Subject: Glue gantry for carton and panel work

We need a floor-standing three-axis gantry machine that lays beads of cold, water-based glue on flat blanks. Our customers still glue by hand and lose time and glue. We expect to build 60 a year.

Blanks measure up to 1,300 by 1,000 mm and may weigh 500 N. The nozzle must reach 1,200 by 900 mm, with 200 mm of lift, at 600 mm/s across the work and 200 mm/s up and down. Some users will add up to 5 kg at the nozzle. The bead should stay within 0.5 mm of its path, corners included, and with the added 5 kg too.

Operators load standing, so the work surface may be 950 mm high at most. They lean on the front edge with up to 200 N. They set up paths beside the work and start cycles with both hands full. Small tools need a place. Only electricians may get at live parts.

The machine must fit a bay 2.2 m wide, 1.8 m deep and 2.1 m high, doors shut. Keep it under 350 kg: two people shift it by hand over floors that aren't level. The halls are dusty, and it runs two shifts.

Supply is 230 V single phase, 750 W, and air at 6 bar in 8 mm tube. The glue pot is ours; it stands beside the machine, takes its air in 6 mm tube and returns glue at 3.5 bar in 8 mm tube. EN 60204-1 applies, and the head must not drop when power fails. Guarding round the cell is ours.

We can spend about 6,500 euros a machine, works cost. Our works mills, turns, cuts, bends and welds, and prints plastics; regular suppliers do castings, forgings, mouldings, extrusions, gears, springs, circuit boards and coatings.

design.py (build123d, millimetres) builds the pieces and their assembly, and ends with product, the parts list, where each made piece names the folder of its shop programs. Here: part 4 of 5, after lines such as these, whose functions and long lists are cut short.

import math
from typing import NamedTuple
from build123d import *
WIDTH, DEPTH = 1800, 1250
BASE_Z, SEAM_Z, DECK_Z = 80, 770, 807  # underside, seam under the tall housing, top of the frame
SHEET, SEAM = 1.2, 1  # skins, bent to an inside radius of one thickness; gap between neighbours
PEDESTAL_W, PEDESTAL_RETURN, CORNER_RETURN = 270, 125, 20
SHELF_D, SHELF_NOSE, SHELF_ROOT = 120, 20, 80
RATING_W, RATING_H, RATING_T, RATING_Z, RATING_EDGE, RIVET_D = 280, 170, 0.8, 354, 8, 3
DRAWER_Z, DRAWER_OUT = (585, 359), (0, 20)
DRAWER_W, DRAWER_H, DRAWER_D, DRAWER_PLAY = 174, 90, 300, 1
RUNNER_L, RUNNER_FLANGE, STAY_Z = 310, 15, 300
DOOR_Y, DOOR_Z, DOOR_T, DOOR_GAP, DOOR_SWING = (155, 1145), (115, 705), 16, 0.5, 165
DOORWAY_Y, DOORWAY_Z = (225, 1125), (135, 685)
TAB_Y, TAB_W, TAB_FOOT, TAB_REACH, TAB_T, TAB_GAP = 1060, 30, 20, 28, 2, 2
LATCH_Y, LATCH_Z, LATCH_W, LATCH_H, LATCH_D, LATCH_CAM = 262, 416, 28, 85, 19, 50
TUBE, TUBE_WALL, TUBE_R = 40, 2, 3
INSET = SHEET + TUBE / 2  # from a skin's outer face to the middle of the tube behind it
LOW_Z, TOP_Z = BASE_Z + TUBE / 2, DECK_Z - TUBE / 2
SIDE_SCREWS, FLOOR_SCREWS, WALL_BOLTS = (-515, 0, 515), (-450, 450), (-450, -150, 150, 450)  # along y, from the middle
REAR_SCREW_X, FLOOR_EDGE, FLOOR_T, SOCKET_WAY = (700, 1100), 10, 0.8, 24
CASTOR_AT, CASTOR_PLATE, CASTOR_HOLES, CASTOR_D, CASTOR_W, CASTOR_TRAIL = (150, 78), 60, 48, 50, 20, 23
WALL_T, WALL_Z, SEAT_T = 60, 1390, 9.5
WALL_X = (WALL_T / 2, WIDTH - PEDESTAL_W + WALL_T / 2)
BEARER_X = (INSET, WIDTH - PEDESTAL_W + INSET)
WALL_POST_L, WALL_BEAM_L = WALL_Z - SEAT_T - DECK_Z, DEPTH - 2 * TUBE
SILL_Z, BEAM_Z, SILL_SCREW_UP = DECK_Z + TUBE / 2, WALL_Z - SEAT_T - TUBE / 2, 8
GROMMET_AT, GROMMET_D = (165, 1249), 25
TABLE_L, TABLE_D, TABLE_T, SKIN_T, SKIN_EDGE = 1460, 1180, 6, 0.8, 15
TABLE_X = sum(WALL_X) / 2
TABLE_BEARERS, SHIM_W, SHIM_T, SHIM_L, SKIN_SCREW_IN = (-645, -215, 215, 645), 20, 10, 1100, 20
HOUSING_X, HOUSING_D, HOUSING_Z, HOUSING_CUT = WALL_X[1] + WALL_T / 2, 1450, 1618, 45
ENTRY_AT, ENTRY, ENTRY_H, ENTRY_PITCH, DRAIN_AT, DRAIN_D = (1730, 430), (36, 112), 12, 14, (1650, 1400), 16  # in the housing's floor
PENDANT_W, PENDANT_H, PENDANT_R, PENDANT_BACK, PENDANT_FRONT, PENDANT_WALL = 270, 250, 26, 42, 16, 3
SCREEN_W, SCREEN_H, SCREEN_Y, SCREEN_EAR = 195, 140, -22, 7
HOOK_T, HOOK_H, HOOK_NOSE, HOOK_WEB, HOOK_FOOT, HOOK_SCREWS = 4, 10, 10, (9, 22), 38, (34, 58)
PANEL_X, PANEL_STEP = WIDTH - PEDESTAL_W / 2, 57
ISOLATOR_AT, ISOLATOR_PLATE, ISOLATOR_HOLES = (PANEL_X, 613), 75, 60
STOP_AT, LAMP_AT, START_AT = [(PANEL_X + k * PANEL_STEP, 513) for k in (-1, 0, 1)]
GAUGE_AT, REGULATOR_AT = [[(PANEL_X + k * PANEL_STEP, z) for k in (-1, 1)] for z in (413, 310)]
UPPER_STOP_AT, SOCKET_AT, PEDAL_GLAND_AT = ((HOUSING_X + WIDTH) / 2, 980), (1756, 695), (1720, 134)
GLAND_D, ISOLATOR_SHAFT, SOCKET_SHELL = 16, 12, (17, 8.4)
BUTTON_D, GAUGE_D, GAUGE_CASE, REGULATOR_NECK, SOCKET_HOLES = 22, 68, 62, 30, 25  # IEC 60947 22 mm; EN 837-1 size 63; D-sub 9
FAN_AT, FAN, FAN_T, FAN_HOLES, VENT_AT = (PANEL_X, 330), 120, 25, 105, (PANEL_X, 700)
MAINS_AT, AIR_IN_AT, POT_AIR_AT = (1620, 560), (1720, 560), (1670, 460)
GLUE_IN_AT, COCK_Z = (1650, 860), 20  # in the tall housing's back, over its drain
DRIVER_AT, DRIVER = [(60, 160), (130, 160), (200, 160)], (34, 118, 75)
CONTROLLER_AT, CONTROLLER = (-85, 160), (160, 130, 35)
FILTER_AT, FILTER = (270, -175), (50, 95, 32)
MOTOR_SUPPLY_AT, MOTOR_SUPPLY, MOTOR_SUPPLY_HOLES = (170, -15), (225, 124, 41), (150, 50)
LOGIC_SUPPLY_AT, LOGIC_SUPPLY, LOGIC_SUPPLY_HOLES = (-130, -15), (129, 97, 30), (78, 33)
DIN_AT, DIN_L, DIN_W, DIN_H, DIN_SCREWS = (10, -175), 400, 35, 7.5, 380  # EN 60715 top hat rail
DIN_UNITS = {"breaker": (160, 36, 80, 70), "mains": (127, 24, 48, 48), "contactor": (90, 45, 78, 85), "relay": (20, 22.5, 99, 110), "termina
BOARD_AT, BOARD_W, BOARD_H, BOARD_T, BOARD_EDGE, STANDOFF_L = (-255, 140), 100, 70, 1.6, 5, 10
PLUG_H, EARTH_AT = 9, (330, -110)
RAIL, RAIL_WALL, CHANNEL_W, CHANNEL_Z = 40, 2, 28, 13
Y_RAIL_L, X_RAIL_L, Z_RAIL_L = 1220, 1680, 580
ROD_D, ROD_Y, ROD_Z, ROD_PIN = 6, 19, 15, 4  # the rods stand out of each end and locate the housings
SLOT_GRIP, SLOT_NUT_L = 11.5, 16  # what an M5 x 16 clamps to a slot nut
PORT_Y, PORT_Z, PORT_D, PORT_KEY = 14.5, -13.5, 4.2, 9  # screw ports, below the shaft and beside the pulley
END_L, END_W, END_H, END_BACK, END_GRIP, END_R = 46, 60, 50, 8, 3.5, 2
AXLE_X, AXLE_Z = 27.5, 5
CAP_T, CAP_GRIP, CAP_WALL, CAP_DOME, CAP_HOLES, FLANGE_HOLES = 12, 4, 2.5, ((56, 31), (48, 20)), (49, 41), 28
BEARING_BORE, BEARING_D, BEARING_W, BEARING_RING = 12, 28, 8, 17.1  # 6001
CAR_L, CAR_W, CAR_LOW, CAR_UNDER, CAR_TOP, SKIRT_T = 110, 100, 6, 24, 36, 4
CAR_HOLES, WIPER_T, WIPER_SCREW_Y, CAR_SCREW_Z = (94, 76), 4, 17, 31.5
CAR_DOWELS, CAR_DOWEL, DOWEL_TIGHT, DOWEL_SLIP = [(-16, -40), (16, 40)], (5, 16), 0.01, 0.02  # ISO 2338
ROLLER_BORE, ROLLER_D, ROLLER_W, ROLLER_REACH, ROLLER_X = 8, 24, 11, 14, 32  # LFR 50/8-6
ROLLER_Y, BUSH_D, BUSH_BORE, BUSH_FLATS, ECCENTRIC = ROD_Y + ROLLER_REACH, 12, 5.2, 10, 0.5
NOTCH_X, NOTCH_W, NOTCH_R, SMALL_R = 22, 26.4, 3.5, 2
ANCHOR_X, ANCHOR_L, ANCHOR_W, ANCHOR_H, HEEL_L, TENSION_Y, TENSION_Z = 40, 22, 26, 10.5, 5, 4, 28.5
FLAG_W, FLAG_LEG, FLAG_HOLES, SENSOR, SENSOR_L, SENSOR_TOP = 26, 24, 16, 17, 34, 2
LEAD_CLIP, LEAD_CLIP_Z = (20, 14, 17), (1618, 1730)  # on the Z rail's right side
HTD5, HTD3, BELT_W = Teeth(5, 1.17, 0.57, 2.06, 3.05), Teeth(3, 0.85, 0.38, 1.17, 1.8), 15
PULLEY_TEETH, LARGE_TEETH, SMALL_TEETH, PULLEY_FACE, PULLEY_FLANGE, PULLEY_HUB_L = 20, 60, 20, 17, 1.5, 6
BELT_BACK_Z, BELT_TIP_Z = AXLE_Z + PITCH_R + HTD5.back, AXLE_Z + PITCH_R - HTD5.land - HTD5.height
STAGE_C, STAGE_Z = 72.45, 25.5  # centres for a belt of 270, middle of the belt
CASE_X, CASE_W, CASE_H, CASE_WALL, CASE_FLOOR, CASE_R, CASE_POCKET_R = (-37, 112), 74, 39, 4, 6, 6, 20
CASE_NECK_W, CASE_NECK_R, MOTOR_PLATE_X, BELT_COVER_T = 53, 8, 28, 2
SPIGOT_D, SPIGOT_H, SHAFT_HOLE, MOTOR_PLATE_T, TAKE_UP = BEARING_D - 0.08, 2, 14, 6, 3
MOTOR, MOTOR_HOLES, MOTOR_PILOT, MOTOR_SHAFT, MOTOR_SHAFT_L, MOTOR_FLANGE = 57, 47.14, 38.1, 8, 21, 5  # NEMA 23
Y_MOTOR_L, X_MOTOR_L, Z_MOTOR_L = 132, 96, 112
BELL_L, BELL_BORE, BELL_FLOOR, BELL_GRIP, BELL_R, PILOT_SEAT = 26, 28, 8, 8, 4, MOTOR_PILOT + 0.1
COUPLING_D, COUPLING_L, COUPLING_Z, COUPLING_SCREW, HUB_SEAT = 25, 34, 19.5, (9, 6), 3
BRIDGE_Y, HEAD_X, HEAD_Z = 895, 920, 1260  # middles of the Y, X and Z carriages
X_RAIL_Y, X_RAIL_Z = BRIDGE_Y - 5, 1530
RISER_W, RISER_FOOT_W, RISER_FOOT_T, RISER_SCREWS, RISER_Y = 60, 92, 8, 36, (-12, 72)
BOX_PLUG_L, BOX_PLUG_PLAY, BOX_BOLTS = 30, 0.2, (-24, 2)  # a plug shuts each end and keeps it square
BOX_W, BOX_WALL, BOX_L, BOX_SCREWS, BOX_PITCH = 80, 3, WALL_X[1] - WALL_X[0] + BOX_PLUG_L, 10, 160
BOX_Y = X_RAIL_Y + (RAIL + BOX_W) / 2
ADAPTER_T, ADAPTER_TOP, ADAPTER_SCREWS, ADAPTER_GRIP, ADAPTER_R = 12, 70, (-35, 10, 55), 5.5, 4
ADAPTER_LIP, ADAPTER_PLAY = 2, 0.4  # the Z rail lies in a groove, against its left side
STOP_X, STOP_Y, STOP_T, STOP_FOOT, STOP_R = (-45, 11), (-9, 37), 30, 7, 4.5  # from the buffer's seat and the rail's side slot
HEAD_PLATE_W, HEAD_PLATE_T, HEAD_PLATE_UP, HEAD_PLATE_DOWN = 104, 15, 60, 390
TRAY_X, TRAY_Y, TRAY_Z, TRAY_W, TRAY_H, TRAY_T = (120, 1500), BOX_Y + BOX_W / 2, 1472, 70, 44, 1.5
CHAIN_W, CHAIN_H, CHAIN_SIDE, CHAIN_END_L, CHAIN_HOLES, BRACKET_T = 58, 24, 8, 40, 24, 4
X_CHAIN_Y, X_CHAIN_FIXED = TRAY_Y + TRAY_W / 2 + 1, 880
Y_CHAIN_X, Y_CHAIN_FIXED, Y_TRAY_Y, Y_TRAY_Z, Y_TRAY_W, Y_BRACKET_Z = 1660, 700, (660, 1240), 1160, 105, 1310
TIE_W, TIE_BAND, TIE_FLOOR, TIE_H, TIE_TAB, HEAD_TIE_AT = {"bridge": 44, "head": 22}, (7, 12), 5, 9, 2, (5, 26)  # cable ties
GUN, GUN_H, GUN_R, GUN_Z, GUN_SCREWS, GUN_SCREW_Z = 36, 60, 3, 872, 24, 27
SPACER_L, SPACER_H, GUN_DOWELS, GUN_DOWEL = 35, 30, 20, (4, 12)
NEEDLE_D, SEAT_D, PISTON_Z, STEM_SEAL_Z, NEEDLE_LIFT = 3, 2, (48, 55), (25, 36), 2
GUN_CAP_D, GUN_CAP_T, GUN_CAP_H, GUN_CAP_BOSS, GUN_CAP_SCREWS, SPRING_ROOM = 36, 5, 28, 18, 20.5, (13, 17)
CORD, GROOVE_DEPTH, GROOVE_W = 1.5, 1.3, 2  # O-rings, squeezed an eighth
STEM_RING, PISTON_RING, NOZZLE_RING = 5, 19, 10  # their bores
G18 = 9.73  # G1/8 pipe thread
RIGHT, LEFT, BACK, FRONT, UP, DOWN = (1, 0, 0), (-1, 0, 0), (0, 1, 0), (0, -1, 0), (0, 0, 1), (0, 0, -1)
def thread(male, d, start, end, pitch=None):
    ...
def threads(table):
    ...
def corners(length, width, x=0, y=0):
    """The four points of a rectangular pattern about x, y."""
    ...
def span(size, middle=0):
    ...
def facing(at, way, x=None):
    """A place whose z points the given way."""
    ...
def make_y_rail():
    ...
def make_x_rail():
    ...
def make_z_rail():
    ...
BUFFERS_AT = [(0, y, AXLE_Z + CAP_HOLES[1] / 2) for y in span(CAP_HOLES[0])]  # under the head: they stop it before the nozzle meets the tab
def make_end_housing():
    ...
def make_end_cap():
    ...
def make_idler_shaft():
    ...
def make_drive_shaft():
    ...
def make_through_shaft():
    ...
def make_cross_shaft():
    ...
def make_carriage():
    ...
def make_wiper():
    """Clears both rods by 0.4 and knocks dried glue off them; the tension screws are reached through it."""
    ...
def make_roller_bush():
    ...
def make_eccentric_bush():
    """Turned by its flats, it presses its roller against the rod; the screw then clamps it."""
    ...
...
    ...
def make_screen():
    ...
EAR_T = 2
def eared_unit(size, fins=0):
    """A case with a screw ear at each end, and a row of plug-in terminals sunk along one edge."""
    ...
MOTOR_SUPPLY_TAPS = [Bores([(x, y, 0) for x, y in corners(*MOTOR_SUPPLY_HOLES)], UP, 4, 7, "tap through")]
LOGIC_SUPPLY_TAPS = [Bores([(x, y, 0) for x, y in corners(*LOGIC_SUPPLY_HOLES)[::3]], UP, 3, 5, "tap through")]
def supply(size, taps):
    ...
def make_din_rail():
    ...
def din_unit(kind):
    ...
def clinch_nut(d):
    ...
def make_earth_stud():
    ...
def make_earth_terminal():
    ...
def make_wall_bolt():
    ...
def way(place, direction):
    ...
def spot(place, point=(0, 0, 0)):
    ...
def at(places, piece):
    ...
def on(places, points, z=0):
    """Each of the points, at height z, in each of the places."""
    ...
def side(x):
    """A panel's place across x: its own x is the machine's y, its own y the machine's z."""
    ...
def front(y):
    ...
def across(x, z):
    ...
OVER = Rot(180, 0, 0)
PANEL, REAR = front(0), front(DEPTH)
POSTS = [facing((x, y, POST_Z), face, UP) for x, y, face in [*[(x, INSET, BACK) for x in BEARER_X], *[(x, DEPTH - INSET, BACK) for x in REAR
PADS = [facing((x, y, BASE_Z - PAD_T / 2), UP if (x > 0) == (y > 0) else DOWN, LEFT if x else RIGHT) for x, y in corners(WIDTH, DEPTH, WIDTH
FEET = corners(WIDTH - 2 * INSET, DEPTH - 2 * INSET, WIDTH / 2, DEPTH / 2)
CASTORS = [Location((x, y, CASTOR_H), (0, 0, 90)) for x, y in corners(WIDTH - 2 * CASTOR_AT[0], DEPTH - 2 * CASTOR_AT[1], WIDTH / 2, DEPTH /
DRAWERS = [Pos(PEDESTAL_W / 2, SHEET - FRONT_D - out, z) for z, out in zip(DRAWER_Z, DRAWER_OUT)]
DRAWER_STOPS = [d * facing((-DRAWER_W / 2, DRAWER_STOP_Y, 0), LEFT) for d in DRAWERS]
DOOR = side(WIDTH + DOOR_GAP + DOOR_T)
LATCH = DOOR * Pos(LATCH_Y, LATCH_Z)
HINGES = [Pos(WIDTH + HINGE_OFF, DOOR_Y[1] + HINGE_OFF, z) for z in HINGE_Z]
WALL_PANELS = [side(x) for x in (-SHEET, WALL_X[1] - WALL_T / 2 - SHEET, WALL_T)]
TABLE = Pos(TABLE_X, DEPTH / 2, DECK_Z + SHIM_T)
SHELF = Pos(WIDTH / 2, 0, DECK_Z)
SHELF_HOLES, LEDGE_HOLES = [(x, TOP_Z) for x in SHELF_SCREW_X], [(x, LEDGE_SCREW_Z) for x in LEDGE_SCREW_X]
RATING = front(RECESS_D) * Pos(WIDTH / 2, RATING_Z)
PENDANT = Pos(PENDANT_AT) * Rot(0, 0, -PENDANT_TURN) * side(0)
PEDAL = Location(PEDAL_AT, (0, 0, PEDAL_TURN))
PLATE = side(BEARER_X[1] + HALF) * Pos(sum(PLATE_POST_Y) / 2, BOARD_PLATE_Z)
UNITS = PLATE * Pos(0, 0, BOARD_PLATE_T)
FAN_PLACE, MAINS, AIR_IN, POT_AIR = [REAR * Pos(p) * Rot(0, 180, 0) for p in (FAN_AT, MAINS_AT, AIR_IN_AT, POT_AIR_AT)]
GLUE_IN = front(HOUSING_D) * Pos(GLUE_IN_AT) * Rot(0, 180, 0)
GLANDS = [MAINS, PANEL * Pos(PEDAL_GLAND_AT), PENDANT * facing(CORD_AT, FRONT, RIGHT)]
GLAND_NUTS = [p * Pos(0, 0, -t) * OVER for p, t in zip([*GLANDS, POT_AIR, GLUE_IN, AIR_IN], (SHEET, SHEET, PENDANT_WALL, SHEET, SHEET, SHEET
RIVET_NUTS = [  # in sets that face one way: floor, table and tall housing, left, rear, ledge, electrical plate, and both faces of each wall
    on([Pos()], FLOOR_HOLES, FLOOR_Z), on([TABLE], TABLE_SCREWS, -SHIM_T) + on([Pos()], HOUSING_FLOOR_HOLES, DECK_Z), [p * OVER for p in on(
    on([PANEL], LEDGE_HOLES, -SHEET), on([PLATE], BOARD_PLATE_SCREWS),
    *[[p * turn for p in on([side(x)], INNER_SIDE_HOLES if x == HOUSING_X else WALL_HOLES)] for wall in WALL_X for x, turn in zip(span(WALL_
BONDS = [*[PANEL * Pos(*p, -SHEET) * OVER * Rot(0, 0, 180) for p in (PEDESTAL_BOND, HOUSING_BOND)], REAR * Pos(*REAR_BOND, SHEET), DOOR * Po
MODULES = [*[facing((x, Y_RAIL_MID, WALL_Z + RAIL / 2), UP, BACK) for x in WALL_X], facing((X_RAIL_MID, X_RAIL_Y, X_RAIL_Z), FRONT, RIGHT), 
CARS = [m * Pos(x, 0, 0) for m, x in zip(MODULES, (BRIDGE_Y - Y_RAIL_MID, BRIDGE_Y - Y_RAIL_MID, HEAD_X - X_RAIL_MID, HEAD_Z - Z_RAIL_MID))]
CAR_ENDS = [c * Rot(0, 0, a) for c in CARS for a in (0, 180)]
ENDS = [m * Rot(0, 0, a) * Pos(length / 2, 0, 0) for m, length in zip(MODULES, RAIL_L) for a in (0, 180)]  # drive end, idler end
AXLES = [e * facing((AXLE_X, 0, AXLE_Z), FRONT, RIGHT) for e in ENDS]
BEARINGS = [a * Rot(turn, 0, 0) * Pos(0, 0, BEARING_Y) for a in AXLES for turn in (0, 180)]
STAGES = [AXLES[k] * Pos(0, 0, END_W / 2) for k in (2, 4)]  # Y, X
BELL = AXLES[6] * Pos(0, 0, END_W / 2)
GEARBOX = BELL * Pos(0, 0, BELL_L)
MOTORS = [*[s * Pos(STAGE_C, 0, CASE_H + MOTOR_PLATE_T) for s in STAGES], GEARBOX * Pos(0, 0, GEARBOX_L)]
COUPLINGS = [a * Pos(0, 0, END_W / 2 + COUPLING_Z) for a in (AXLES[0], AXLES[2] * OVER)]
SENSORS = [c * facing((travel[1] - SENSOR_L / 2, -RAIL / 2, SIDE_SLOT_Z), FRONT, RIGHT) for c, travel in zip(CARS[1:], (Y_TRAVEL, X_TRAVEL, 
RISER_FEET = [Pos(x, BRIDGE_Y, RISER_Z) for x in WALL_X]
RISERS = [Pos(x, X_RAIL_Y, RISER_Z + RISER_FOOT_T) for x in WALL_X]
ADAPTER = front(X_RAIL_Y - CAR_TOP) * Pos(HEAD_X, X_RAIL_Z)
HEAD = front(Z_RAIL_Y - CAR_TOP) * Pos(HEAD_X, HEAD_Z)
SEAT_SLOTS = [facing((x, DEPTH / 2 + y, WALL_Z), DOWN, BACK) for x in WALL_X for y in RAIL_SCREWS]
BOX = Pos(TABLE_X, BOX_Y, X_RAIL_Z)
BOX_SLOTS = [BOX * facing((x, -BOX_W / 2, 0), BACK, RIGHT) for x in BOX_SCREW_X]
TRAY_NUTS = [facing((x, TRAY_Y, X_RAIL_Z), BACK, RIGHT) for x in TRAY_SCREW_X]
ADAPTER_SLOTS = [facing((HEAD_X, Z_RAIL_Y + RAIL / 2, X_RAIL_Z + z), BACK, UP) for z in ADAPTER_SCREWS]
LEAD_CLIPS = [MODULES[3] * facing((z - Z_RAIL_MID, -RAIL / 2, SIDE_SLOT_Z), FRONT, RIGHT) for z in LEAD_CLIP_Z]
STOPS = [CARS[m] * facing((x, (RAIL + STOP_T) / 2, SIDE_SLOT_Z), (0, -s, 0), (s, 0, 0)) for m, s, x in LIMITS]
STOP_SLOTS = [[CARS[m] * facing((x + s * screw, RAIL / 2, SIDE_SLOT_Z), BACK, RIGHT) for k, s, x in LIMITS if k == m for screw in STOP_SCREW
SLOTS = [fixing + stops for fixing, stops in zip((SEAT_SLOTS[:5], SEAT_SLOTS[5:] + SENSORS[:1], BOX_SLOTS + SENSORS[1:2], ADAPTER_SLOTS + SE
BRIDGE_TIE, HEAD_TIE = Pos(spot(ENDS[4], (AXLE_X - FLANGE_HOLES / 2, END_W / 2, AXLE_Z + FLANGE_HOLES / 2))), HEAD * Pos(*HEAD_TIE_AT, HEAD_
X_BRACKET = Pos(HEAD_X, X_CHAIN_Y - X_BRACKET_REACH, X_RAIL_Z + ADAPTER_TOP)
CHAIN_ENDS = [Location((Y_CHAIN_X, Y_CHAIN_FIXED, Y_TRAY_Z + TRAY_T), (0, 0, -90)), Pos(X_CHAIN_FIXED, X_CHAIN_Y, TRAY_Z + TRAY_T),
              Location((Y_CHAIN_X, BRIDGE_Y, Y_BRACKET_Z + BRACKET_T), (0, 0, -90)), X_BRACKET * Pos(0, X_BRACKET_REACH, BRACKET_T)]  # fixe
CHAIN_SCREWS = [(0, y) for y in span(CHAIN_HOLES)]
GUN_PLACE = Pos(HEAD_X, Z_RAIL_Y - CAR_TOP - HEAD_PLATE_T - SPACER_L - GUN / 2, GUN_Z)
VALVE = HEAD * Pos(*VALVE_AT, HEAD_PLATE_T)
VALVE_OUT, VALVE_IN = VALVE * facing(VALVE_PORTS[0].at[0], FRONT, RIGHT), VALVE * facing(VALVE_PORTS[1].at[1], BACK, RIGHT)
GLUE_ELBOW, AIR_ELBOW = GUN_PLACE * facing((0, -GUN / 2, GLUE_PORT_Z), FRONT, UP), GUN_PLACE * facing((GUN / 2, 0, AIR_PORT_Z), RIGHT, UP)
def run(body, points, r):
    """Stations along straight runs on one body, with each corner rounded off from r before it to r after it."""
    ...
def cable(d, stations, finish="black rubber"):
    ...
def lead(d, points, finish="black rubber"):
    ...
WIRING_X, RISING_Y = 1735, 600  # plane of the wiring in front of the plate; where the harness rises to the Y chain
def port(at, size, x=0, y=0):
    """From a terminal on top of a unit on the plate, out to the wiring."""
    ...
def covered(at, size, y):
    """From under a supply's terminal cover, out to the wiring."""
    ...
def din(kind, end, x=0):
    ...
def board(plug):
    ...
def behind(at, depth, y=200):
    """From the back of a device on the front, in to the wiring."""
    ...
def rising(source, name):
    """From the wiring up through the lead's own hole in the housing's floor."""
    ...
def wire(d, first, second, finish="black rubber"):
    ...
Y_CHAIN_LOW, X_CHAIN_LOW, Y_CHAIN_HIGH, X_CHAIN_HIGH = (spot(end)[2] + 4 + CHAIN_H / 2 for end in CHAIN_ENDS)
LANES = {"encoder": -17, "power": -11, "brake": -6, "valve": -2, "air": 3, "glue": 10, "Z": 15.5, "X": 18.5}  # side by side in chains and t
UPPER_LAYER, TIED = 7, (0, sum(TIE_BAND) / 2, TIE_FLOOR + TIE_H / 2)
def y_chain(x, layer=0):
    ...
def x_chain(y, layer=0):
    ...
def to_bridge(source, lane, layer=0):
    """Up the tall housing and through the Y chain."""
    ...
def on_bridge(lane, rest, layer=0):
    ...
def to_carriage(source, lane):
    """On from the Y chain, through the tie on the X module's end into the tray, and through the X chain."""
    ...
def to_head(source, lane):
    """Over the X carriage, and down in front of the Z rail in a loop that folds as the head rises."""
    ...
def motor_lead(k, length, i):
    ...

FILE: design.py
def harness():
    blue, earth = "#2f62b5 plastic", "#9bb52f plastic"
    motor_in, motor_out = (covered(MOTOR_SUPPLY_AT, MOTOR_SUPPLY, y) for y in (-28.5, 28.5))
    logic_in, logic_out = (covered(LOGIC_SUPPLY_AT, LOGIC_SUPPLY, y) for y in (-28.5, 28.5))
    lower_clip, upper_clip = ([spot(clip, (x, 0, LEAD_CLIP[2] / 2)) for x in span(LEAD_CLIP[0])] for clip in LEAD_CLIPS)
    stud, pedestal, housing, rear, door = (spot(p, (0, -20, 2.6)) for p in (UNITS * Pos(EARTH_AT), *on(BONDS, [(0, 0)], BOND_FLANGE)))
    sensors = [spot(s, (0.75 * SENSOR_L, -4, SENSOR / 2)) for s in SENSORS]
    coil, glue, air = spot(VALVE, (-47, 38, 10)), spot(GLUE_ELBOW, (22, 0, 12)), spot(AIR_ELBOW, (22, 0, 12))
    regulators = [(x, 48, z) for x, z in REGULATOR_AT]
    cables = [
        *[cable(CHAIN_SIDE, stations, "black plastic") for lane in span(CHAIN_W - CHAIN_SIDE) for layer in (-CHAIN_SIDE, 0, CHAIN_SIDE) for stations in (y_chain(Y_CHAIN_X + lane, layer), x_chain(X_CHAIN_Y + lane, layer))],
        # mains and earth
        cable(8, [*[["frame", spot(MAINS, (0, 0, z)), FRONT] for z in (120, 20)],
                  *run("frame", [spot(MAINS, (0, 0, -8)), spot(MAINS, (0, 0, -100)), (WIRING_X, DEPTH - 180, 160), (WIRING_X, 800, 160), *din("mains", -1)[::-1]], 28)]),
        wire(3, din("mains", 1, -6), din("terminals", -1, 40), earth),
        wire(6, din("mains", 1, 5), behind((PANEL_X - 12, ISOLATOR_AT[1]), 62)),
        wire(6, behind((PANEL_X + 12, ISOLATOR_AT[1]), 62), din("breaker", 1)),
        wire(6, din("breaker", -1), port(FILTER_AT, FILTER, 0, -25)),
        wire(6, port(FILTER_AT, FILTER, -10, 25), din("contactor", -1)),
        wire(6, din("contactor", 1, 10), motor_in),
        wire(6, port(FILTER_AT, FILTER, 5, 25), logic_in),
        lead(3, [stud, (stud[0], stud[1], 240), (WIRING_X, stud[1], 170), *din("terminals", -1, 30)[::-1]], earth),
        *[lead(3, [tag, (*tag[:2], 145), (WIRING_X, y, 145), *din("terminals", -1, x)[::-1]], earth) for tag, y, x in ((pedestal, 250, -10), (rear, 1050, 10))],
        wire(3, rising(din("terminals", -1, -20), "earth"), [housing, (*housing[:2], 950)], earth),
        cable(3, [["door", door, UP], ["frame", (1770, 1000, 420), FRONT], ["frame", (1750, 940, 300), DOWN],  # a loop for the door's swing
                  *run("frame", [(1750, 940, 200), (1750, 940, 145), (WIRING_X, 640, 145), *din("terminals", -1)[::-1]], 10)], earth),
        # 48 V, step and direction, 24 V
        wire(5, motor_out, din("contactor", 1, -10), "#b02a22 plastic"),
        *[wire(5, din("contactor", -1, 15), port(p, DRIVER, 0, -40), "#b02a22 plastic") for p in DRIVER_AT],
        *[wire(4, port(CONTROLLER_AT, CONTROLLER, 60, 15 * k), port(p, DRIVER, 0, 40), "grey plastic") for k, p in enumerate(DRIVER_AT)],
        wire(5, logic_out, din("terminals", 1, -40), "#b02a22 plastic"),
        wire(4, din("terminals", 1, -30), port(CONTROLLER_AT, CONTROLLER, 0, -45), "#b02a22 plastic"),
        wire(4, din("terminals", 1, -20), board("supply"), "#b02a22 plastic"),
        wire(4, din("relay", 1, -5), board("relay")),
        wire(4, din("terminals", 1, -10), din("relay", 1), "#b02a22 plastic"),
        wire(4, din("terminals", -1, -40), behind(LAMP_AT, 45)),
        wire(3, din("terminals", 1, 0), behind(FAN_AT, DEPTH - SHEET - FAN_T, DEPTH - 150)),
        wire(5, port(CONTROLLER_AT, CONTROLLER, -65, 0), board("controller"), "grey plastic"),
        wire(5, port(CONTROLLER_AT, CONTROLLER, -65, 40), [(SOCKET_AT[0], 14, SOCKET_AT[1]), (SOCKET_AT[0], 50, SOCKET_AT[1]), (WIRING_X, 110, SOCKET_AT[1])], "grey plastic"),
        wire(3, port(CONTROLLER_AT, CONTROLLER, 30, 45), [spot(AIR_IN, (0, 0, Y_END - SWITCH_L - z)) for z in (0, 30)]),
        # stop circuit
        wire(5, din("relay", -1, -5), behind((STOP_AT[0], STOP_AT[1] - 10), 47)),
        wire(5, rising(behind((STOP_AT[0], STOP_AT[1] + 10), 47, 100), "stop"), behind(UPPER_STOP_AT, 47, 100)),
        wire(4, din("relay", 1, 5), behind(START_AT, 47)),
        wire(4, din("relay", -1, 5), din("contactor", -1, -15)),
        wire(4, din("relay", -1), port(CONTROLLER_AT, CONTROLLER, -30, -45), "grey plastic"),
        wire(3, port(DRIVER_AT[0], DRIVER, 0, 26), board("ready"), "grey plastic"),
        *[wire(3, din("relay", 1, 9), port(p, DRIVER, 0, -26), "grey plastic") for p in DRIVER_AT],
        # pendant and pedal
        cable(7, [["frame", spot(PENDANT, (CORD_AT[0], SCREEN_Y - SCREEN_H / 2, CORD_AT[2])), DOWN], ["frame", spot(GLANDS[2], (0, 0, 25)), DOWN], ["frame", (1842, 135, 800), DOWN], ["frame", (1840, 170, 160), DOWN],
                  ["frame", (1815, 20, 45), FRONT], ["frame", (1760, -60, 25), LEFT], ["frame", (1685, -55, 150), UP], ["frame", (1735, -55, 600), UP], ["frame", (1750, -68, 665), UP], ["frame", (SOCKET_AT[0], -42, SOCKET_AT[1]), BACK]]),
        cable(8, [["frame", spot(PEDAL, (67, 0, 14)), way(PEDAL, RIGHT)], ["frame", (1490, 5, 140), (1, -1, 0)], ["frame", (1560, -45, 125), (1, -0.4, -0.25)], ["frame", (1760, -80, 100), RIGHT], ["frame", (1980, 60, 70), BACK], ["frame", (1850, 130, 50), (-1, -0.5, 0)],
                  ["frame", (1790, -50, 45), (-1, -0.4, 0)], ["frame", (PEDAL_GLAND_AT[0], -58, 100), UP], *run("frame", [(PEDAL_GLAND_AT[0], -26, PEDAL_GLAND_AT[1]), (PEDAL_GLAND_AT[0], 220, PEDAL_GLAND_AT[1]), *board("pedal")[::-1]], 28)]),
        # air: filter, regulators, gauges, glue pot
        *[lead(8, [spot(AIR_IN, (-k, 0, Y_END)), spot(AIR_IN, (-k, 0, Y_END - 80)), (1760 + k / 2, 1000, 230), (1760 + k / 2, 260, 230), (x, 180, 230), (x, 30, 230), (x, 30, z - 20)], blue)
          for (x, z), k in zip(REGULATOR_AT, span(Y_PORTS))],
        *[lead(6, [(x, 30, z + 20), (x, 30, z + 50), (x, 90, z + 50), (x, 90, gauge[1]), (x, -GAUGE_HOSE, gauge[1])], blue) for (x, z), gauge in zip(REGULATOR_AT, GAUGE_AT)],
        lead(6, [regulators[1], (regulators[1][0], 200, regulators[1][2]), (1765, 300, POT_AIR_AT[1]), (1765, 1000, POT_AIR_AT[1]), (POT_AIR_AT[0], 1120, POT_AIR_AT[1]), spot(POT_AIR, (0, 0, -22))], blue),
        # home sensors
        lead(3, [*rising(board("Y"), "Y home"), *[(HOUSING_X + 12, y, z) for y, z in ((1262, 1100), (1262, 1300), (1215, 1345), (1215, sensors[0][2]))], (sensors[0][0], 1195, sensors[0][2]), sensors[0]]),
        cable(3, to_carriage(rising(board("X"), "X home"), LANES["X"])[:-5] + [["bridge", (1515, TRAY_Y, sensors[1][2]), FRONT], ["bridge", (1515, X_RAIL_Y + 25, sensors[1][2]), FRONT], ["bridge", sensors[1], LEFT]]),
        cable(3, to_carriage(rising(board("Z"), "Z home"), LANES["Z"]) + [["X carriage", (HEAD_X + 50, X_RAIL_Y - 10, X_CHAIN_HIGH + 30), FRONT], *[["X carriage", p, DOWN] for p in (*lower_clip[::-1], sensors[2])]]),
        # head: valve lead, air and glue
        cable(4, to_head(rising(board("valve"), "valve"), LANES["valve"]) + [["head", coil, DOWN]]),
        cable(6, to_head(rising([regulators[0], (regulators[0][0], 180, regulators[0][2]), (1750, 300, 420)], "air"), LANES["air"]) + [["head", spot(VALVE_IN, (0, 0, 19)), DOWN]]),
        cable(8, to_head([spot(GLUE_IN, (0, 0, -22)), (GLUE_IN_AT[0], RISING_Y + 120, GLUE_IN_AT[1])], LANES["glue"]) + [["head", (glue[0] + 5, glue[1] + 35, 1100), (0, -0.25, -1)], ["head", glue, DOWN]]),
        cable(6, [["head", spot(VALVE_OUT, (0, 0, 19)), DOWN], ["head", (HEAD_X - 15, air[1] + 35, 1020), (0.8, -0.4, -1)], ["head", air, DOWN]])]
    for i, kind in enumerate(("encoder", "power", "brake")):  # only the Z motor has a brake
        y, x, z = motor_lead(0, Y_MOTOR_L, i), motor_lead(1, X_MOTOR_L, i), motor_lead(2, Z_MOTOR_L, i)
        sources = [rising(board(kind), "Z brake")] if kind == "brake" else [rising(port(p, DRIVER, 0, 12 - 24 * i), f"{axis} {kind}") for axis, p in zip("ZXY", DRIVER_AT)]
        loop = [["X carriage", (1060 - 10 * i, X_RAIL_Y - 10, 1635), (1, -0.7, 0.3)], ["X carriage", (z[0] + 4, z[1] + 8, 1710), UP], ["X carriage", z, UP]]
        if kind == "brake":
            loop[:2] = [["X carriage", (HEAD_X + 58, X_RAIL_Y, 1660), (0, -1, 0.6)], *[["X carriage", p, UP] for p in upper_clip],
                        ["X carriage", (HEAD_X + 50, z[1], 1760), RIGHT], ["X carriage", (z[0] - 40, z[1], 1725), RIGHT]]
        cables.append(cable(4 if kind == "brake" else 6, to_carriage(sources[0], LANES[kind]) + loop))
        if kind != "brake":
            to_motor = [(1650, BRIDGE_Y - 90 + UPPER_LAYER, x[2] + 20), (1650, x[1], x[2]), x]
            cables += [lead(6, [*sources[2], (y[0], 1150, 900), (y[0], 1270, 1250), (y[0], 1270, y[2]), y]),
                       cable(6, to_bridge(sources[1], LANES[kind], UPPER_LAYER) + on_bridge(LANES[kind], to_motor, UPPER_LAYER))]
    return cables


if __name__ == "__main__":
    frame_screw, panel_screw, unit_screw, small_screw = button_screw(5, 16), button_screw(5, 10), button_screw(4, 8), button_screw(3, 6)
    m3x10, m4x12, m5x16, m5x20, lock_nut = cap_screw(3, 10), cap_screw(4, 12), cap_screw(5, 16), cap_screw(5, 20), make_lock_nut()
    contact_block, stop_collar, rotor = make_contact_block(), button_collar(29.5), make_rotor()
    assembly = Compound(children=[
        *at([Location((WIDTH / 2, y, LOW_Z), (0, 0, a)) for y, a in ((INSET, 0), (DEPTH - INSET, 180))], make_low_rail()),  # Low rail
        *at([Location((WIDTH / 2, y, TOP_Z), (0, 0, a)) for y, a in ((INSET, 0), (DEPTH - INSET, 180))], make_top_rail()),  # Top rail
        *at([across(x, LOW_Z) for x in FLOOR_BEARER_X], make_floor_bearer()),  # Floor bearer
        *at([across(x, TOP_Z) for x in BEARER_X], make_wall_bearer()),  # Wall bearer
        *at([across(x, TOP_Z) for x in (*[TABLE_X + x for x in TABLE_BEARERS], WIDTH - INSET)], make_table_bearer()),  # Table bearer
        *at(POSTS, make_post()),  # Post
        *at(PADS, make_corner_pad()),  # Corner pad
        *at([place for places in RIVET_NUTS for place in places], rivet_nut(TUBE_WALL)),  # Rivet nut
        *at(on([Pos()], FEET), make_foot()),  # Levelling foot
        *at(on([Pos()], FEET, CASTOR_H - 14.8), nut(16, 24, 14.8)),  # Foot nut
        *at(CASTORS, make_castor_fork()),  # Castor fork
        *at([c * facing((-CASTOR_TRAIL, 0, CASTOR_D / 2 - CASTOR_H), BACK) for c in CASTORS], make_castor_wheel()),  # Castor wheel
        *at(on([c * OVER for c in CASTORS], corners(CASTOR_HOLES, CASTOR_HOLES), 3), button_screw(6, 12)),  # Castor screw
        Pos() * make_left_pedestal(),  # Left pedestal-1
        Pos() * make_right_pedestal(),  # Right pedestal-1
        Pos(0, 0, FLOOR_Z) * make_floor_panel(),  # Floor panel-1
        *at(on([Pos()], FLOOR_HOLES, FLOOR_Z + FLOOR_T), frame_screw),  # Floor screw
        side(0) * make_left_panel(),  # Left panel-1
        *at([p * OVER for p in on([side(0)], LEFT_HOLES)], frame_screw),  # Left panel screw
        REAR * make_rear_panel(),  # Rear panel-1
        *at([p * OVER for p in on([REAR], REAR_HOLES)], frame_screw),  # Rear panel screw
        Pos(WIDTH / 2, 0, 0) * make_front_panel(),  # Front panel-1
        Pos(WIDTH / 2, 0, 0) * make_ledge(),  # Ledge-1
        *at(on([PANEL], LEDGE_HOLES), frame_screw),  # Ledge screw
        RATING * make_rating_plate(),  # Rating plate-1
        *at(on([RATING], RATING_HOLES, RATING_T), make_rivet()),  # Rivet
        SHELF * make_shelf(),  # Shelf-1
        SHELF * Pos(0, SHEET - SHELF_D, -SHELF_NOSE) * Rot(-SOFFIT_SLOPE, 0, 0) * Pos(0, 0, -SHEET) * make_shelf_soffit(),  # Shelf soffit-1
        *at([side(x) * Pos(0, DECK_Z) for x in (0, WIDTH - SHEET)], make_shelf_end()),  # Shelf end
        *at(on([PANEL], SHELF_HOLES, SHEET), make_shelf_pad()),  # Shelf pad
        *at([p * OVER for p in on([PANEL], SHELF_HOLES, -SHEET - TUBE_WALL)], panel_screw),  # Shelf screw
        *at([Location((PEDESTAL_W / 2, SHEET + RUNNER_L / 2, z), (0, 0, a)) * Pos(-DRAWER_W / 2 - DRAWER_PLAY, 0, 0) for z in DRAWER_Z for a in (0, 180)], make_drawer_runner()),  # Drawer runner
        front(RUNNER_L + 2 * SHEET) * make_runner_stay(),  # Runner stay-1
        *at(DRAWERS, make_drawer()),  # Drawer
        *at([d * front(-SHEET) for d in DRAWERS], make_drawer_front()),  # Drawer front
        *at([d * front(-SHEET) for d in DRAWERS], make_pull()),  # Drawer pull
        *at([p * Pos(0, 0, -SHEET) * OVER for p in DRAWER_STOPS], clinch_nut(5)),  # Drawer nut
        *at(DRAWER_STOPS, cap_screw(5, 6)),  # Drawer stop screw
        DOOR * Pos(sum(DOOR_Y) / 2, sum(DOOR_Z) / 2) * make_door(),  # Door-1
        DOOR * Pos(TAB_Y, DOORWAY_Z[1] - TAB_GAP, -SHEET) * make_door_tab(),  # Door tab-1
        *at(HINGES, hinge_half(-1)),  # Hinge pin half
        *at([h * Rot(0, 0, 90) for h in HINGES], hinge_half(1)),  # Hinge door half
        LATCH * make_latch_body(),  # Latch body-1
        LATCH * make_latch_spindle(),  # Latch spindle-1
        LATCH * make_latch_cam(),  # Latch cam-1
        LATCH * Pos(0, 0, CAM_Z[0]) * OVER * button_screw(4, 8, 13),  # Latch screw-1
        LATCH * Pos(0, 0, -SHEET) * OVER * nut(LATCH_D, 24, 4),  # Latch nut-1
        *at([facing((x, y, DECK_Z + WALL_POST_L / 2), BACK, UP) for x in WALL_X for y in (HALF, DEPTH - HALF)], make_wall_post()),  # Wall post
        *at([across(x, SILL_Z) for x in WALL_X], make_wall_sill()),  # Wall sill
        *at([across(x, BEAM_Z) for x in WALL_X], make_wall_beam()),  # Wall beam
        *at([across(x, WALL_Z - SEAT_T) for x in WALL_X], make_rail_seat()),  # Rail seat
        *at([Pos(x, DEPTH / 2 + y, DECK_Z + TUBE_WALL) for x in BEARER_X for y in WALL_BOLTS], make_wall_bolt()),  # Wall bolt
        *at([Pos(x, DEPTH / 2 + y, DECK_Z - TUBE_WALL) * OVER for x in BEARER_X for y in WALL_BOLTS], nut(10, 15, 10, 21.8)),  # Wall nut
        *at(WALL_PANELS, make_wall_panel()),  # Wall panel
        *at([p * OVER for p in on(WALL_PANELS[:2], WALL_HOLES)] + on(WALL_PANELS[2:], WALL_HOLES, SHEET), frame_screw),  # Wall panel screw
        *at(on(WALL_PANELS, [GROMMET_AT]), make_grommet()),  # Grommet
        *at([across(TABLE_X + x, DECK_Z) for x in TABLE_BEARERS], make_table_shim()),  # Table shim
        TABLE * make_table_plate(),  # Table plate-1
        *at(on([TABLE], TABLE_SCREWS, TABLE_T - 0.1), sunk_screw(5, 30)),  # Table screw
        TABLE * Pos(0, 0, TABLE_T + SKIN_T) * make_table_skin(),  # Table skin-1
        *at(on([TABLE], SKIN_SCREWS, TABLE_T + SKIN_T), panel_screw),  # Skin screw
        Pos(UPPER_STOP_AT[0], 0, 0) * make_housing_wrap(),  # Housing wrap-1
        front(HOUSING_D) * make_housing_back(),  # Housing back-1
        Pos(0, 0, DECK_Z) * make_housing_floor(),  # Housing floor-1
        *at(on([Pos()], HOUSING_FLOOR_HOLES, DECK_Z + FLOOR_T), frame_screw),  # Housing floor screw
        Pos(*ENTRY_AT, DECK_Z) * make_cable_entry(),  # Cable entry grommet-1
        side(WIDTH - SHEET) * make_housing_side(),  # Housing side-1
        side(HOUSING_X) * make_housing_inner_side(),  # Housing inner side-1
        *at(on([side(HOUSING_X)], INNER_SIDE_HOLES, SHEET), frame_screw),  # Inner side screw
        *at([p * OVER for p in on([side(WIDTH - SHEET)], CLINCH_HOLES)], clinch_nut(5)),  # Cover nut
        side(WIDTH) * make_housing_cover(),  # Housing cover-1
        *at(on([side(WIDTH)], COVER_HOLES, SHEET), panel_screw),  # Cover screw
        Pos(HOUSING_X + SHEET, Y_TRAY_Y[0], Y_TRAY_Z) * make_y_tray(),  # Y tray-1
        Pos(HOOK_AT) * make_pendant_hook(),  # Pendant hook-1
        *at(on([side(WIDTH)], CLINCH_HOLES[-2:], HOOK_T), panel_screw),  # Hook screw
        PENDANT * make_pendant_back(),  # Pendant back-1
        PENDANT * make_pendant_front(),  # Pendant front-1
        PENDANT * make_screen(),  # Touch screen-1
        *at(on([PENDANT], PENDANT_SCREWS + SCREEN_SCREWS, PENDANT_BACK + INSERT_L), ring(3, INSERT_D, (-INSERT_L, 0))),  # Pendant insert
        *at([p * OVER for p in on([PENDANT], PENDANT_SCREWS + SCREEN_SCREWS, PENDANT_BACK - SHELL_GRIP)], m3x10),  # Pendant screw
        PEDAL * make_pedal_base(),  # Pedal base-1
        PEDAL * make_pedal_treadle(),  # Pedal treadle-1
        PANEL * Pos(ISOLATOR_AT) * make_isolator_plate(),  # Isolator plate-1
        PANEL * Pos(ISOLATOR_AT) * make_isolator_knob(),  # Isolator knob-1
        PANEL * Pos(ISOLATOR_AT) * make_isolator_body(),  # Isolator switch-1
        *at(on([PANEL], corners(ISOLATOR_HOLES, ISOLATOR_HOLES, *ISOLATOR_AT), 4), button_screw(4, 12)),  # Isolator screw
        PANEL * Pos(STOP_AT) * stop_collar,  # Stop button collar-1
        PANEL * Pos(STOP_AT) * button_head(40, 16, 30),  # Stop button head-1
        PANEL * Pos(STOP_AT) * contact_block,  # Stop button contacts-1
        PANEL * Pos(UPPER_STOP_AT) * stop_collar,  # Upper stop button collar-1
        PANEL * Pos(UPPER_STOP_AT) * button_head(30, 13, 22),  # Upper stop button head-1
        PANEL * Pos(UPPER_STOP_AT) * contact_block,  # Upper stop button contacts-1
        PANEL * Pos(START_AT) * button_collar(36),  # Start button collar-1
        PANEL * Pos(START_AT) * button_head(29, 10, 14),  # Start button head-1
        PANEL * Pos(START_AT) * contact_block,  # Start button contacts-1
        PANEL * Pos(LAMP_AT) * make_lamp(),  # Signal lamp-1
        PANEL * Pos(*LAMP_AT, -SHEET) * OVER * nut(BUTTON_D, 27, 6),  # Signal lamp nut-1
        *at(on([PANEL], GAUGE_AT), make_gauge_case()),  # Gauge case
        *at(on([PANEL], GAUGE_AT), make_gauge_dial()),  # Gauge dial
        *at(on([PANEL], GAUGE_AT), make_gauge_glass()),  # Gauge glass
        *at(on([PANEL], GAUGE_AT), make_gauge_clamp()),  # Gauge clamp
        *at(on([PANEL], GAUGE_AT), make_gauge_fitting()),  # Gauge fitting
        *at(on([PANEL], REGULATOR_AT), make_regulator()),  # Regulator
        *at(on([PANEL], REGULATOR_AT), fluted(40, (0, 17), 12, REGULATOR_NECK)),  # Regulator nut
        PANEL * Pos(SOCKET_AT) * make_socket(),  # Pendant socket-1
        *at(on([PANEL], [(x, SOCKET_AT[1]) for x in span(SOCKET_HOLES, SOCKET_AT[0])]), small_screw),  # Socket screw
        PANEL * Pos(SOCKET_AT) * make_plug(),  # Pendant plug-1
        *at(GLANDS, make_gland()),  # Cable gland
        POT_AIR * make_bulkhead(),  # Bulkhead union-1
        GLUE_IN * make_glue_cock(),  # Glue cock-1
        GLUE_IN * make_glue_cock_lever(),  # Glue cock lever-1
        AIR_IN * make_air_filter(),  # Air filter-1
        AIR_IN * make_air_branch(),  # Air branch-1
        AIR_IN * make_pressure_switch(),  # Pressure switch-1
        *at(GLAND_NUTS, nut(GLAND_D, 20, 4)),  # Panel nut
        FAN_PLACE * make_fan_frame(),  # Fan frame-1
        FAN_PLACE * make_fan_rotor(),  # Fan rotor-1
        *at(on([FAN_PLACE], corners(FAN_HOLES, FAN_HOLES)), button_screw(4, 35)),  # Fan screw
        *at([p * OVER for p in on([FAN_PLACE], corners(FAN_HOLES, FAN_HOLES), -SHEET - FAN_T)], lock_nut),  # Fan nut
        PLATE * make_electrical_plate(),  # Electrical plate-1
        *at(on([UNITS], BOARD_PLATE_SCREWS), frame_screw),  # Electrical plate screw
        *at(on([UNITS], DRIVER_AT), eared_unit(DRIVER, 8)),  # Stepper driver
        UNITS * Pos(CONTROLLER_AT) * eared_unit(CONTROLLER),  # Motion controller-1
        UNITS * Pos(FILTER_AT) * eared_unit(FILTER),  # Mains filter-1
        UNITS * Pos(DIN_AT) * make_din_rail(),  # DIN rail-1
        *at(on([UNITS], UNIT_SCREWS, EAR_T) + on([UNITS], DIN_HOLES, 1), unit_screw),  # Unit screw
        *at([p * OVER for p in on([PLATE], UNIT_SCREWS + DIN_HOLES)], clinch_nut(4)),  # Unit nut
        UNITS * Pos(DIN_UNITS["breaker"][0], DIN_AT[1]) * din_unit("breaker"),  # Circuit breaker-1
        UNITS * Pos(DIN_UNITS["mains"][0], DIN_AT[1]) * din_unit("mains"),  # Mains terminals-1
        UNITS * Pos(DIN_UNITS["contactor"][0], DIN_AT[1]) * din_unit("contactor"),  # Contactor-1
        UNITS * Pos(DIN_UNITS["relay"][0], DIN_AT[1]) * din_unit("relay"),  # Safety relay-1
        UNITS * Pos(DIN_UNITS["terminals"][0], DIN_AT[1]) * din_unit("terminals"),  # Terminal blocks-1
        UNITS * Pos(MOTOR_SUPPLY_AT) * supply(MOTOR_SUPPLY, MOTOR_SUPPLY_TAPS),  # Drive supply-1
        *at([p * OVER for p in on([PLATE], corners(*MOTOR_SUPPLY_HOLES, *MOTOR_SUPPLY_AT))], unit_screw),  # Drive supply screw
        UNITS * Pos(LOGIC_SUPPLY_AT) * supply(LOGIC_SUPPLY, LOGIC_SUPPLY_TAPS),  # Logic supply-1
        *at([p * OVER for p in on([PLATE], corners(*LOGIC_SUPPLY_HOLES, *LOGIC_SUPPLY_AT)[::3])], small_screw),  # Logic supply screw
        *at(on([PLATE], STANDOFFS), ring(3, 4.2, (0, STANDOFF_L))),  # Standoff
        PLATE * Pos(*BOARD_AT, STANDOFF_L) * make_interface_board(),  # Interface board-1
        *at(on([PLATE], STANDOFFS, STANDOFF_L + BOARD_T), small_screw),  # Board screw
        PLATE * Pos(EARTH_AT) * make_earth_stud(),  # Earth stud-1
        UNITS * Pos(EARTH_AT) * make_earth_terminal(),  # Earth terminal-1
        UNITS * Pos(*EARTH_AT, TAG_T) * nut(5, 8, 5, 11.8),  # Earth nut-1
        *at(BONDS, make_bond_stud()),  # Bond stud
        *at(on(BONDS, [(0, 0)], BOND_FLANGE), make_earth_terminal()),  # Bond terminal
        *at(on(BONDS, [(0, 0)], BOND_FLANGE + TAG_T), nut(5, 8, 5, 11.8)),  # Bond nut
        *at(MODULES[:2], make_y_rail()),  # Y rail
        MODULES[2] * make_x_rail(),  # X rail-1
        MODULES[3] * make_z_rail(),  # Z rail-1
        *at(on(MODULES[:2], [(0, -ROD_Y), (0, ROD_Y)], ROD_Z), guide_rod(Y_RAIL_L)),  # Y rod
        *at(on(MODULES[2:3], [(0, -ROD_Y), (0, ROD_Y)], ROD_Z), guide_rod(X_RAIL_L)),  # X rod
        *at(on(MODULES[3:], [(0, -ROD_Y), (0, ROD_Y)], ROD_Z), guide_rod(Z_RAIL_L)),  # Z rod

        *at([place for places in SLOTS for place in places], make_slot_nut()),  # Slot nut
        *at(on(SEAT_SLOTS, [(0, 0)], SLOT_GRIP), m5x16),  # Seat screw
        *at(ENDS, make_end_housing()),  # End housing
        *at([e * facing((END_GRIP, y, PORT_Z), RIGHT) for e in ENDS for y in span(2 * PORT_Y)], m5x16),  # Housing screw
        *at([e * Pos(END_L, 0, AXLE_Z) for e in ENDS], make_end_cap()),  # End cap
        *at([e * facing((END_L + CAP_GRIP, y, z), RIGHT) for e in ENDS for y, z in corners(*CAP_HOLES, y=AXLE_Z)], m4x12),  # Cap screw
        *at([ENDS[-1] * facing(p, LEFT) for p in BUFFERS_AT], make_buffer()),  # Buffer
        *at(AXLES, pulley(*PULLEYS["axis"])),  # Pulley
        *at(AXLES, pulley_screws(*PULLEYS["axis"])),  # Pulley screws
        *at([AXLES[0], AXLES[4], AXLES[6]], make_drive_shaft()),  # Drive shaft
        AXLES[2] * make_through_shaft(),  # Through shaft-1
        *at(AXLES[1::2], make_idler_shaft()),  # Idler shaft
        *at(BEARINGS, ring(BEARING_BORE, BEARING_RING, (0, BEARING_W))),  # Bearing inner ring
        *at(BEARINGS, ring(BEARING_RING + 0.6, BEARING_D, (0, BEARING_W))),  # Bearing outer ring
        *at(on(BEARINGS, [(0, 0)], BEARING_W + 0.05), make_circlip()),  # Circlip
        *at([a * Rot(0, 0, 180) for a in AXLES[0:4:2]], belt(HTD5, PULLEY_TEETH, PULLEY_TEETH, Y_RAIL_L + 2 * AXLE_X)),  # Y belt
        AXLES[4] * Rot(0, 0, 180) * belt(HTD5, PULLEY_TEETH, PULLEY_TEETH, X_RAIL_L + 2 * AXLE_X),  # X belt-1
        AXLES[6] * Rot(0, 0, 180) * belt(HTD5, PULLEY_TEETH, PULLEY_TEETH, Z_RAIL_L + 2 * AXLE_X),  # Z belt-1
        *at(CARS, make_carriage()),  # Carriage
        *at(on(CARS[2:], CAR_DOWELS, CAR_TOP - CAR_DOWEL[1] / 2), dowel(*CAR_DOWEL)),  # Carriage dowel
        *at(on(CARS, [(x, -ROLLER_Y) for x in span(2 * ROLLER_X)], ROD_Z + ROLLER_W / 2), make_roller_bush()),  # Roller bush
        *at(on(CARS, [(x, ROLLER_Y) for x in span(2 * ROLLER_X, ECCENTRIC)], ROD_Z + ROLLER_W / 2), make_eccentric_bush()),  # Eccentric bush
        *at(on(CARS, [(x + ECCENTRIC * (y > 0), y) for x, y in corners(2 * ROLLER_X, 2 * ROLLER_Y)], ROD_Z), make_roller()),  # Roller
        *at([p * OVER for p in on(CARS, corners(2 * ROLLER_X, 2 * ROLLER_Y), ROD_Z - ROLLER_W / 2)], button_screw(5, 25, 11.8)),  # Roller screw
        *at(on(CAR_ENDS, [(ANCHOR_X, 0)], BELT_BACK_Z), make_belt_anchor()),  # Belt anchor
        *at(on(CAR_ENDS, [(ANCHOR_X, 0)], BELT_TIP_Z), make_belt_clamp()),  # Belt clamp
        *at(on(CAR_ENDS, [(ANCHOR_X + x, y) for x, y in CLAMP_SCREWS], BELT_BACK_Z + ANCHOR_H), cap_screw(3, 18)),  # Clamp screw
        *at([c * facing((ANCHOR_X + ANCHOR_L / 2, -TENSION_Y, TENSION_Z), RIGHT) for c in CAR_ENDS], button_screw(4, 40)),  # Tension screw
        *at([c * facing((NOTCH_X + 16, TENSION_Y, TENSION_Z), RIGHT) for c in CAR_ENDS], set_screw(4, 16)),  # Lock screw
        *at([c * side(CAR_L / 2) for c in CAR_ENDS], make_wiper()),  # Wiper
        *at([c * facing((CAR_L / 2 + WIPER_T, y, CAR_SCREW_Z), RIGHT) for c in CAR_ENDS for y in span(2 * WIPER_SCREW_Y)], m3x10),  # Wiper screw
        *at(CARS[1:], make_home_flag()),  # Home flag
        *at([c * facing((x, -CAR_W / 2 - SHEET, CAR_SCREW_Z), FRONT) for c in CARS[1:] for x in span(FLAG_HOLES)], small_screw),  # Flag screw
        *at(SENSORS, make_home_sensor()),  # Home sensor
        *at(on(SENSORS, [(0, 0)], SLOT_GRIP), m5x16),  # Sensor screw
        *at(LEAD_CLIPS, make_lead_clip()),  # Lead clip
        *at(STAGES, make_drive_case()),  # Drive case
        *at(on(STAGES, corners(FLANGE_HOLES, FLANGE_HOLES), CASE_FLOOR), m4x12),  # Case screw
        *at(on(STAGES, [(0, 0)], STAGE_Z), pulley(*PULLEYS["large"])),  # Large pulley
        *at(on(STAGES, [(0, 0)], STAGE_Z), pulley_screws(*PULLEYS["large"])),  # Large pulley screws
        *at([s * Pos(STAGE_C, 0, STAGE_Z) * OVER for s in STAGES], pulley(*PULLEYS["small"])),  # Small pulley
        *at([s * Pos(STAGE_C, 0, STAGE_Z) * OVER for s in STAGES], pulley_screws(*PULLEYS["small"])),  # Small pulley screws
        *at(on(STAGES, [(0, 0)], STAGE_Z), belt(HTD3, LARGE_TEETH, SMALL_TEETH, STAGE_C)),  # Stage belt
        *at(on(STAGES, [(0, 0)], CASE_H), make_motor_plate()),  # Motor plate
        *at(on(STAGES, CASE_SCREWS[2:], CASE_H + MOTOR_PLATE_T), m4x12),  # Motor plate screw
        *at(on(STAGES, [(0, 0)], CASE_H), make_belt_cover()),  # Belt cover
        *at(on(STAGES, CASE_SCREWS[:2], CASE_H + BELT_COVER_T), unit_screw),  # Belt cover screw
        MOTORS[0] * motor(Y_MOTOR_L),  # Y motor-1
        MOTORS[0] * rotor,  # Y rotor-1
        MOTORS[1] * motor(X_MOTOR_L),  # X motor-1
        MOTORS[1] * rotor,  # X rotor-1
        MOTORS[2] * motor(Z_MOTOR_L, 3),  # Z motor-1
        MOTORS[2] * rotor,  # Z rotor-1
        *at(on(MOTORS[:2], corners(MOTOR_HOLES, MOTOR_HOLES), MOTOR_FLANGE), m4x12),  # Motor screw
        BELL * make_motor_bell(),  # Motor bell-1
        *at(on([BELL], corners(FLANGE_HOLES, FLANGE_HOLES), BELL_GRIP), cap_screw(4, 16)),  # Bell screw
        GEARBOX * make_gearbox_case(),  # Gearbox case-1
        GEARBOX * make_gearbox_output(),  # Gearbox output-1
        GEARBOX * make_gearbox_input(),  # Gearbox input-1
        *at([GEARBOX * facing((HUB_SEAT, COUPLING_SCREW[0], z), RIGHT) for z in HUB_Z], cap_screw(3, 8)),  # Gearbox hub screw
        *at(on(MOTORS[2:], corners(MOTOR_HOLES, MOTOR_HOLES), MOTOR_FLANGE), cap_screw(4, 70)),  # Gearbox screw
        *at(COUPLINGS, make_coupling()),  # Shaft coupling
        AXLES[0] * Pos(0, 0, (WALL_X[1] - WALL_X[0]) / 2) * make_cross_shaft(),  # Cross shaft-1
        *at(RISER_FEET, make_riser_foot()),  # Riser foot
        *at(RISERS, make_riser()),  # Riser
        *at([p * OVER for p in on(RISERS, RISER_BOLTS, 0.1 - RISER_FOOT_T)], sunk_screw(5, 20)),  # Riser screw
        *at([foot * Pos(x, y, RISER_FOOT_T + BRACKET_T * (k and x > 0)) for k, foot in enumerate(RISER_FEET) for x, y in corners(*CAR_HOLES[::-1])], m5x20),  # Riser foot screw
        BOX * make_bridge_beam(),  # Bridge beam-1
        *at([Pos(x, BOX_Y, X_RAIL_Z - RAIL / 2 + BOX_WALL) for x in WALL_X], make_beam_plug()),  # Beam plug
        *at(on(BOX_SLOTS, [(0, 0)], BOX_WALL), cap_screw(5, 8)),  # X rail screw
        *at([Pos(x, BOX_Y + y, X_RAIL_Z + RAIL / 2) for x in WALL_X for y in BOX_BOLTS], cap_screw(6, 55)),  # Bridge screw
        RISER_FEET[1] * Pos(0, 0, RISER_FOOT_T) * make_y_chain_bracket(),  # Y chain bracket-1
        Pos(TRAY_X[0], TRAY_Y, TRAY_Z) * make_x_tray(),  # X tray-1
        *at(TRAY_NUTS, rivet_nut(BOX_WALL)),  # Tray nut
        *at(on(TRAY_NUTS, [(0, 0)], TRAY_T), frame_screw),  # Tray screw
        ADAPTER * make_z_adapter(),  # Z adapter-1
        *at(on([ADAPTER], corners(*CAR_HOLES), ADAPTER_T + ADAPTER_LIP), cap_screw(5, 25)),  # Adapter screw
        *at(on(ADAPTER_SLOTS, [(0, 0)], ADAPTER_GRIP), cap_screw(5, 10)),  # Z rail screw
        *at(STOPS, make_travel_stop()),  # Travel stop
        *at([s * facing(STOP_BUFFER_AT, LEFT) for s in STOPS], make_stop_buffer()),  # Travel stop buffer
        *at(on(sum(STOP_SLOTS, []), [(0, 0)], STOP_T), cap_screw(5, 35)),  # Travel stop screw
        X_BRACKET * make_x_chain_bracket(),  # X chain bracket-1
        *at(on([X_BRACKET], [(x, 0) for x in span(CHAIN_HOLES)], BRACKET_T), m4x12),  # Bracket screw
        *at(CHAIN_ENDS, make_chain_end()),  # Drag chain end
        *at(on(CHAIN_ENDS, CHAIN_SCREWS, 3), button_screw(4, 10)),  # Chain end screw
        *at([p * OVER for p in on(CHAIN_ENDS[:2], CHAIN_SCREWS, -TRAY_T)], lock_nut),  # Chain end nut
        BRIDGE_TIE * cable_tie(TIE_W["bridge"]),  # Bridge cable tie-1
        HEAD_TIE * cable_tie(TIE_W["head"]),  # Head cable tie-1
        *at(on([BRIDGE_TIE, HEAD_TIE], [(0, 0)], TIE_TAB), unit_screw),  # Tie screw
        HEAD * make_head_plate(),  # Head plate-1
        *at(on([HEAD], corners(*CAR_HOLES[::-1]), HEAD_PLATE_T), button_screw(5, 25)),  # Head plate screw
        HEAD * Pos(0, SPACER_Y, HEAD_PLATE_T) * make_gun_spacer(),  # Gun spacer-1
        *at([HEAD * Pos(0, y, HEAD_PLATE_T + z - GUN_DOWEL[1] / 2) for z in (0, SPACER_L) for y in span(GUN_DOWELS, SPACER_Y)], dowel(*GUN_DOWEL)),  # Gun dowel
        *at([HEAD * Pos(x, SPACER_Y) * OVER for x in span(GUN_SCREWS)], cap_screw(5, 60)),  # Gun screw
        GUN_PLACE * make_gun_body(),  # Gun body-1
        GUN_PLACE * make_nozzle(),  # Nozzle-1
        GUN_PLACE * Pos(0, 0, NOZZLE_RELIEF[1] / 2) * o_ring(NOZZLE_RING + CORD, CORD),  # Nozzle sealing ring-1
        GUN_PLACE * make_needle(),  # Needle-1
        *at([GUN_PLACE * Pos(0, 0, z) for z in STEM_SEAL_Z], o_ring(STEM_RING + CORD, CORD)),  # Stem O-ring
        GUN_PLACE * Pos(0, 0, sum(PISTON_Z) / 2) * o_ring(PISTON_RING + CORD, CORD),  # Piston O-ring-1
        GUN_PLACE * Pos(0, 0, PISTON_Z[1]) * make_needle_spring(),  # Needle spring-1
        GUN_PLACE * Pos(0, 0, GUN_H) * make_gun_cap(),  # Gun cap-1
        *at(on([GUN_PLACE], corners(GUN_CAP_SCREWS, GUN_CAP_SCREWS), GUN_H + GUN_CAP_T), m3x10),  # Gun cap screw
        GUN_PLACE * Pos(0, 0, PISTON_Z[1] + NEEDLE_LIFT + STROKE_SCREW_L) * make_stroke_screw(),  # Stroke screw-1
        GUN_PLACE * Pos(0, 0, GUN_H + GUN_CAP_H) * nut(5, 8, 4.7),  # Stroke lock nut-1
        GLUE_ELBOW * fitting(G18, 8, True),  # Glue elbow-1
        AIR_ELBOW * fitting(5, 6, True),  # Air elbow-1
        VALVE * make_valve_body(),  # Solenoid valve-1
        VALVE * make_valve_coil(),  # Solenoid valve coil-1
        *at(on([HEAD], VALVE_SCREWS, HEAD_PLATE_T + 18), cap_screw(3, 25)),  # Valve screw
        *at([VALVE_OUT, VALVE_IN], fitting(G18, 6)),  # Valve fitting
    ])

    WHITE, GREY, BLACK, BRONZE, CHAMPAGNE = "#f3f1ee paint", "#a2a79d paint", "#1d1e22 anodised aluminium", "#5a463c anodised aluminium", "#b9aca2 anodised aluminium"
    TUBING, SHEET_STEEL, ALLOY, EXTRUSION = "mild steel S235", "steel DC01", "aluminium 6061-T6", "aluminium 6063-T6"

    def made(names, material, finish, holes=(), **more):
        return {name: {"folder": name.lower().replace(" ", "_"), "material": material, "finish": finish, "threads": threads(holes), **more} for name in names.split(", ")}

    def standard(names, size, finish=None):
        return {name: {"bought": size, **({"finish": finish} if finish else {})} for name in names.split(", ")}

    def locked(names, size, finish="zinc steel"):
        return standard(names, f"{size} thread lock", finish)

    def unit(sold_as, *parts, **more):
        """A bought unit: each part is a name, material, finish, grams and its threads."""
        return {name: {"bought": sold_as, "material": material, "finish": finish, "grams": grams, "threads": cut, **more} for name, material, finish, grams, *cut in parts}

    def axial(male, d, zs, pitch=None):
        return thread(male, d, (0, 0, zs[0]), (0, 0, zs[1]), pitch)

    def push_button(name, sold_as, collar, colour):
        return unit(sold_as, (f"{name} collar", "PA6", collar, 14, axial(True, BUTTON_D, (0, -14), 1.5)), (f"{name} head", "PA6", colour, 12),
                    (f"{name} contacts", "PA6", "grey plastic", 32, axial(False, BUTTON_D, (-SHEET, -16), 1.5)))

    def stepper(axis, sold_as, grams):
        return unit(sold_as, (f"{axis} motor", "laminated steel", "#222325 paint", grams - 300), (f"{axis} rotor", "steel", "ground steel", 300))

    def timing_pulley(name, kind, sold_as, grams):
        return unit(f"{sold_as}, set screws with thread lock", (name, "aluminium 6061", "aluminium", grams, *pulley_threads(False, *PULLEYS[kind])), (f"{name} screws", "steel 45H", "black steel", 1, *pulley_threads(True, *PULLEYS[kind])))

    pieces = {
        **{name: piece for kind, (_, _, holes) in TUBES.items() for name, piece in made(kind.capitalize(), TUBING, WHITE, holes).items()},
        **made("Rail seat, Pendant hook", TUBING, WHITE), **made("Corner pad", TUBING, WHITE, PAD_HOLES), **made("Shelf pad", TUBING, GREY, SHELF_PAD_HOLES),
        **made("Left pedestal, Right pedestal, Floor panel, Left panel, Rear panel, Drawer runner, Runner stay, Housing wrap, Housing back, Housing floor, Housing side, Housing inner side, Y tray", SHEET_STEEL, WHITE),
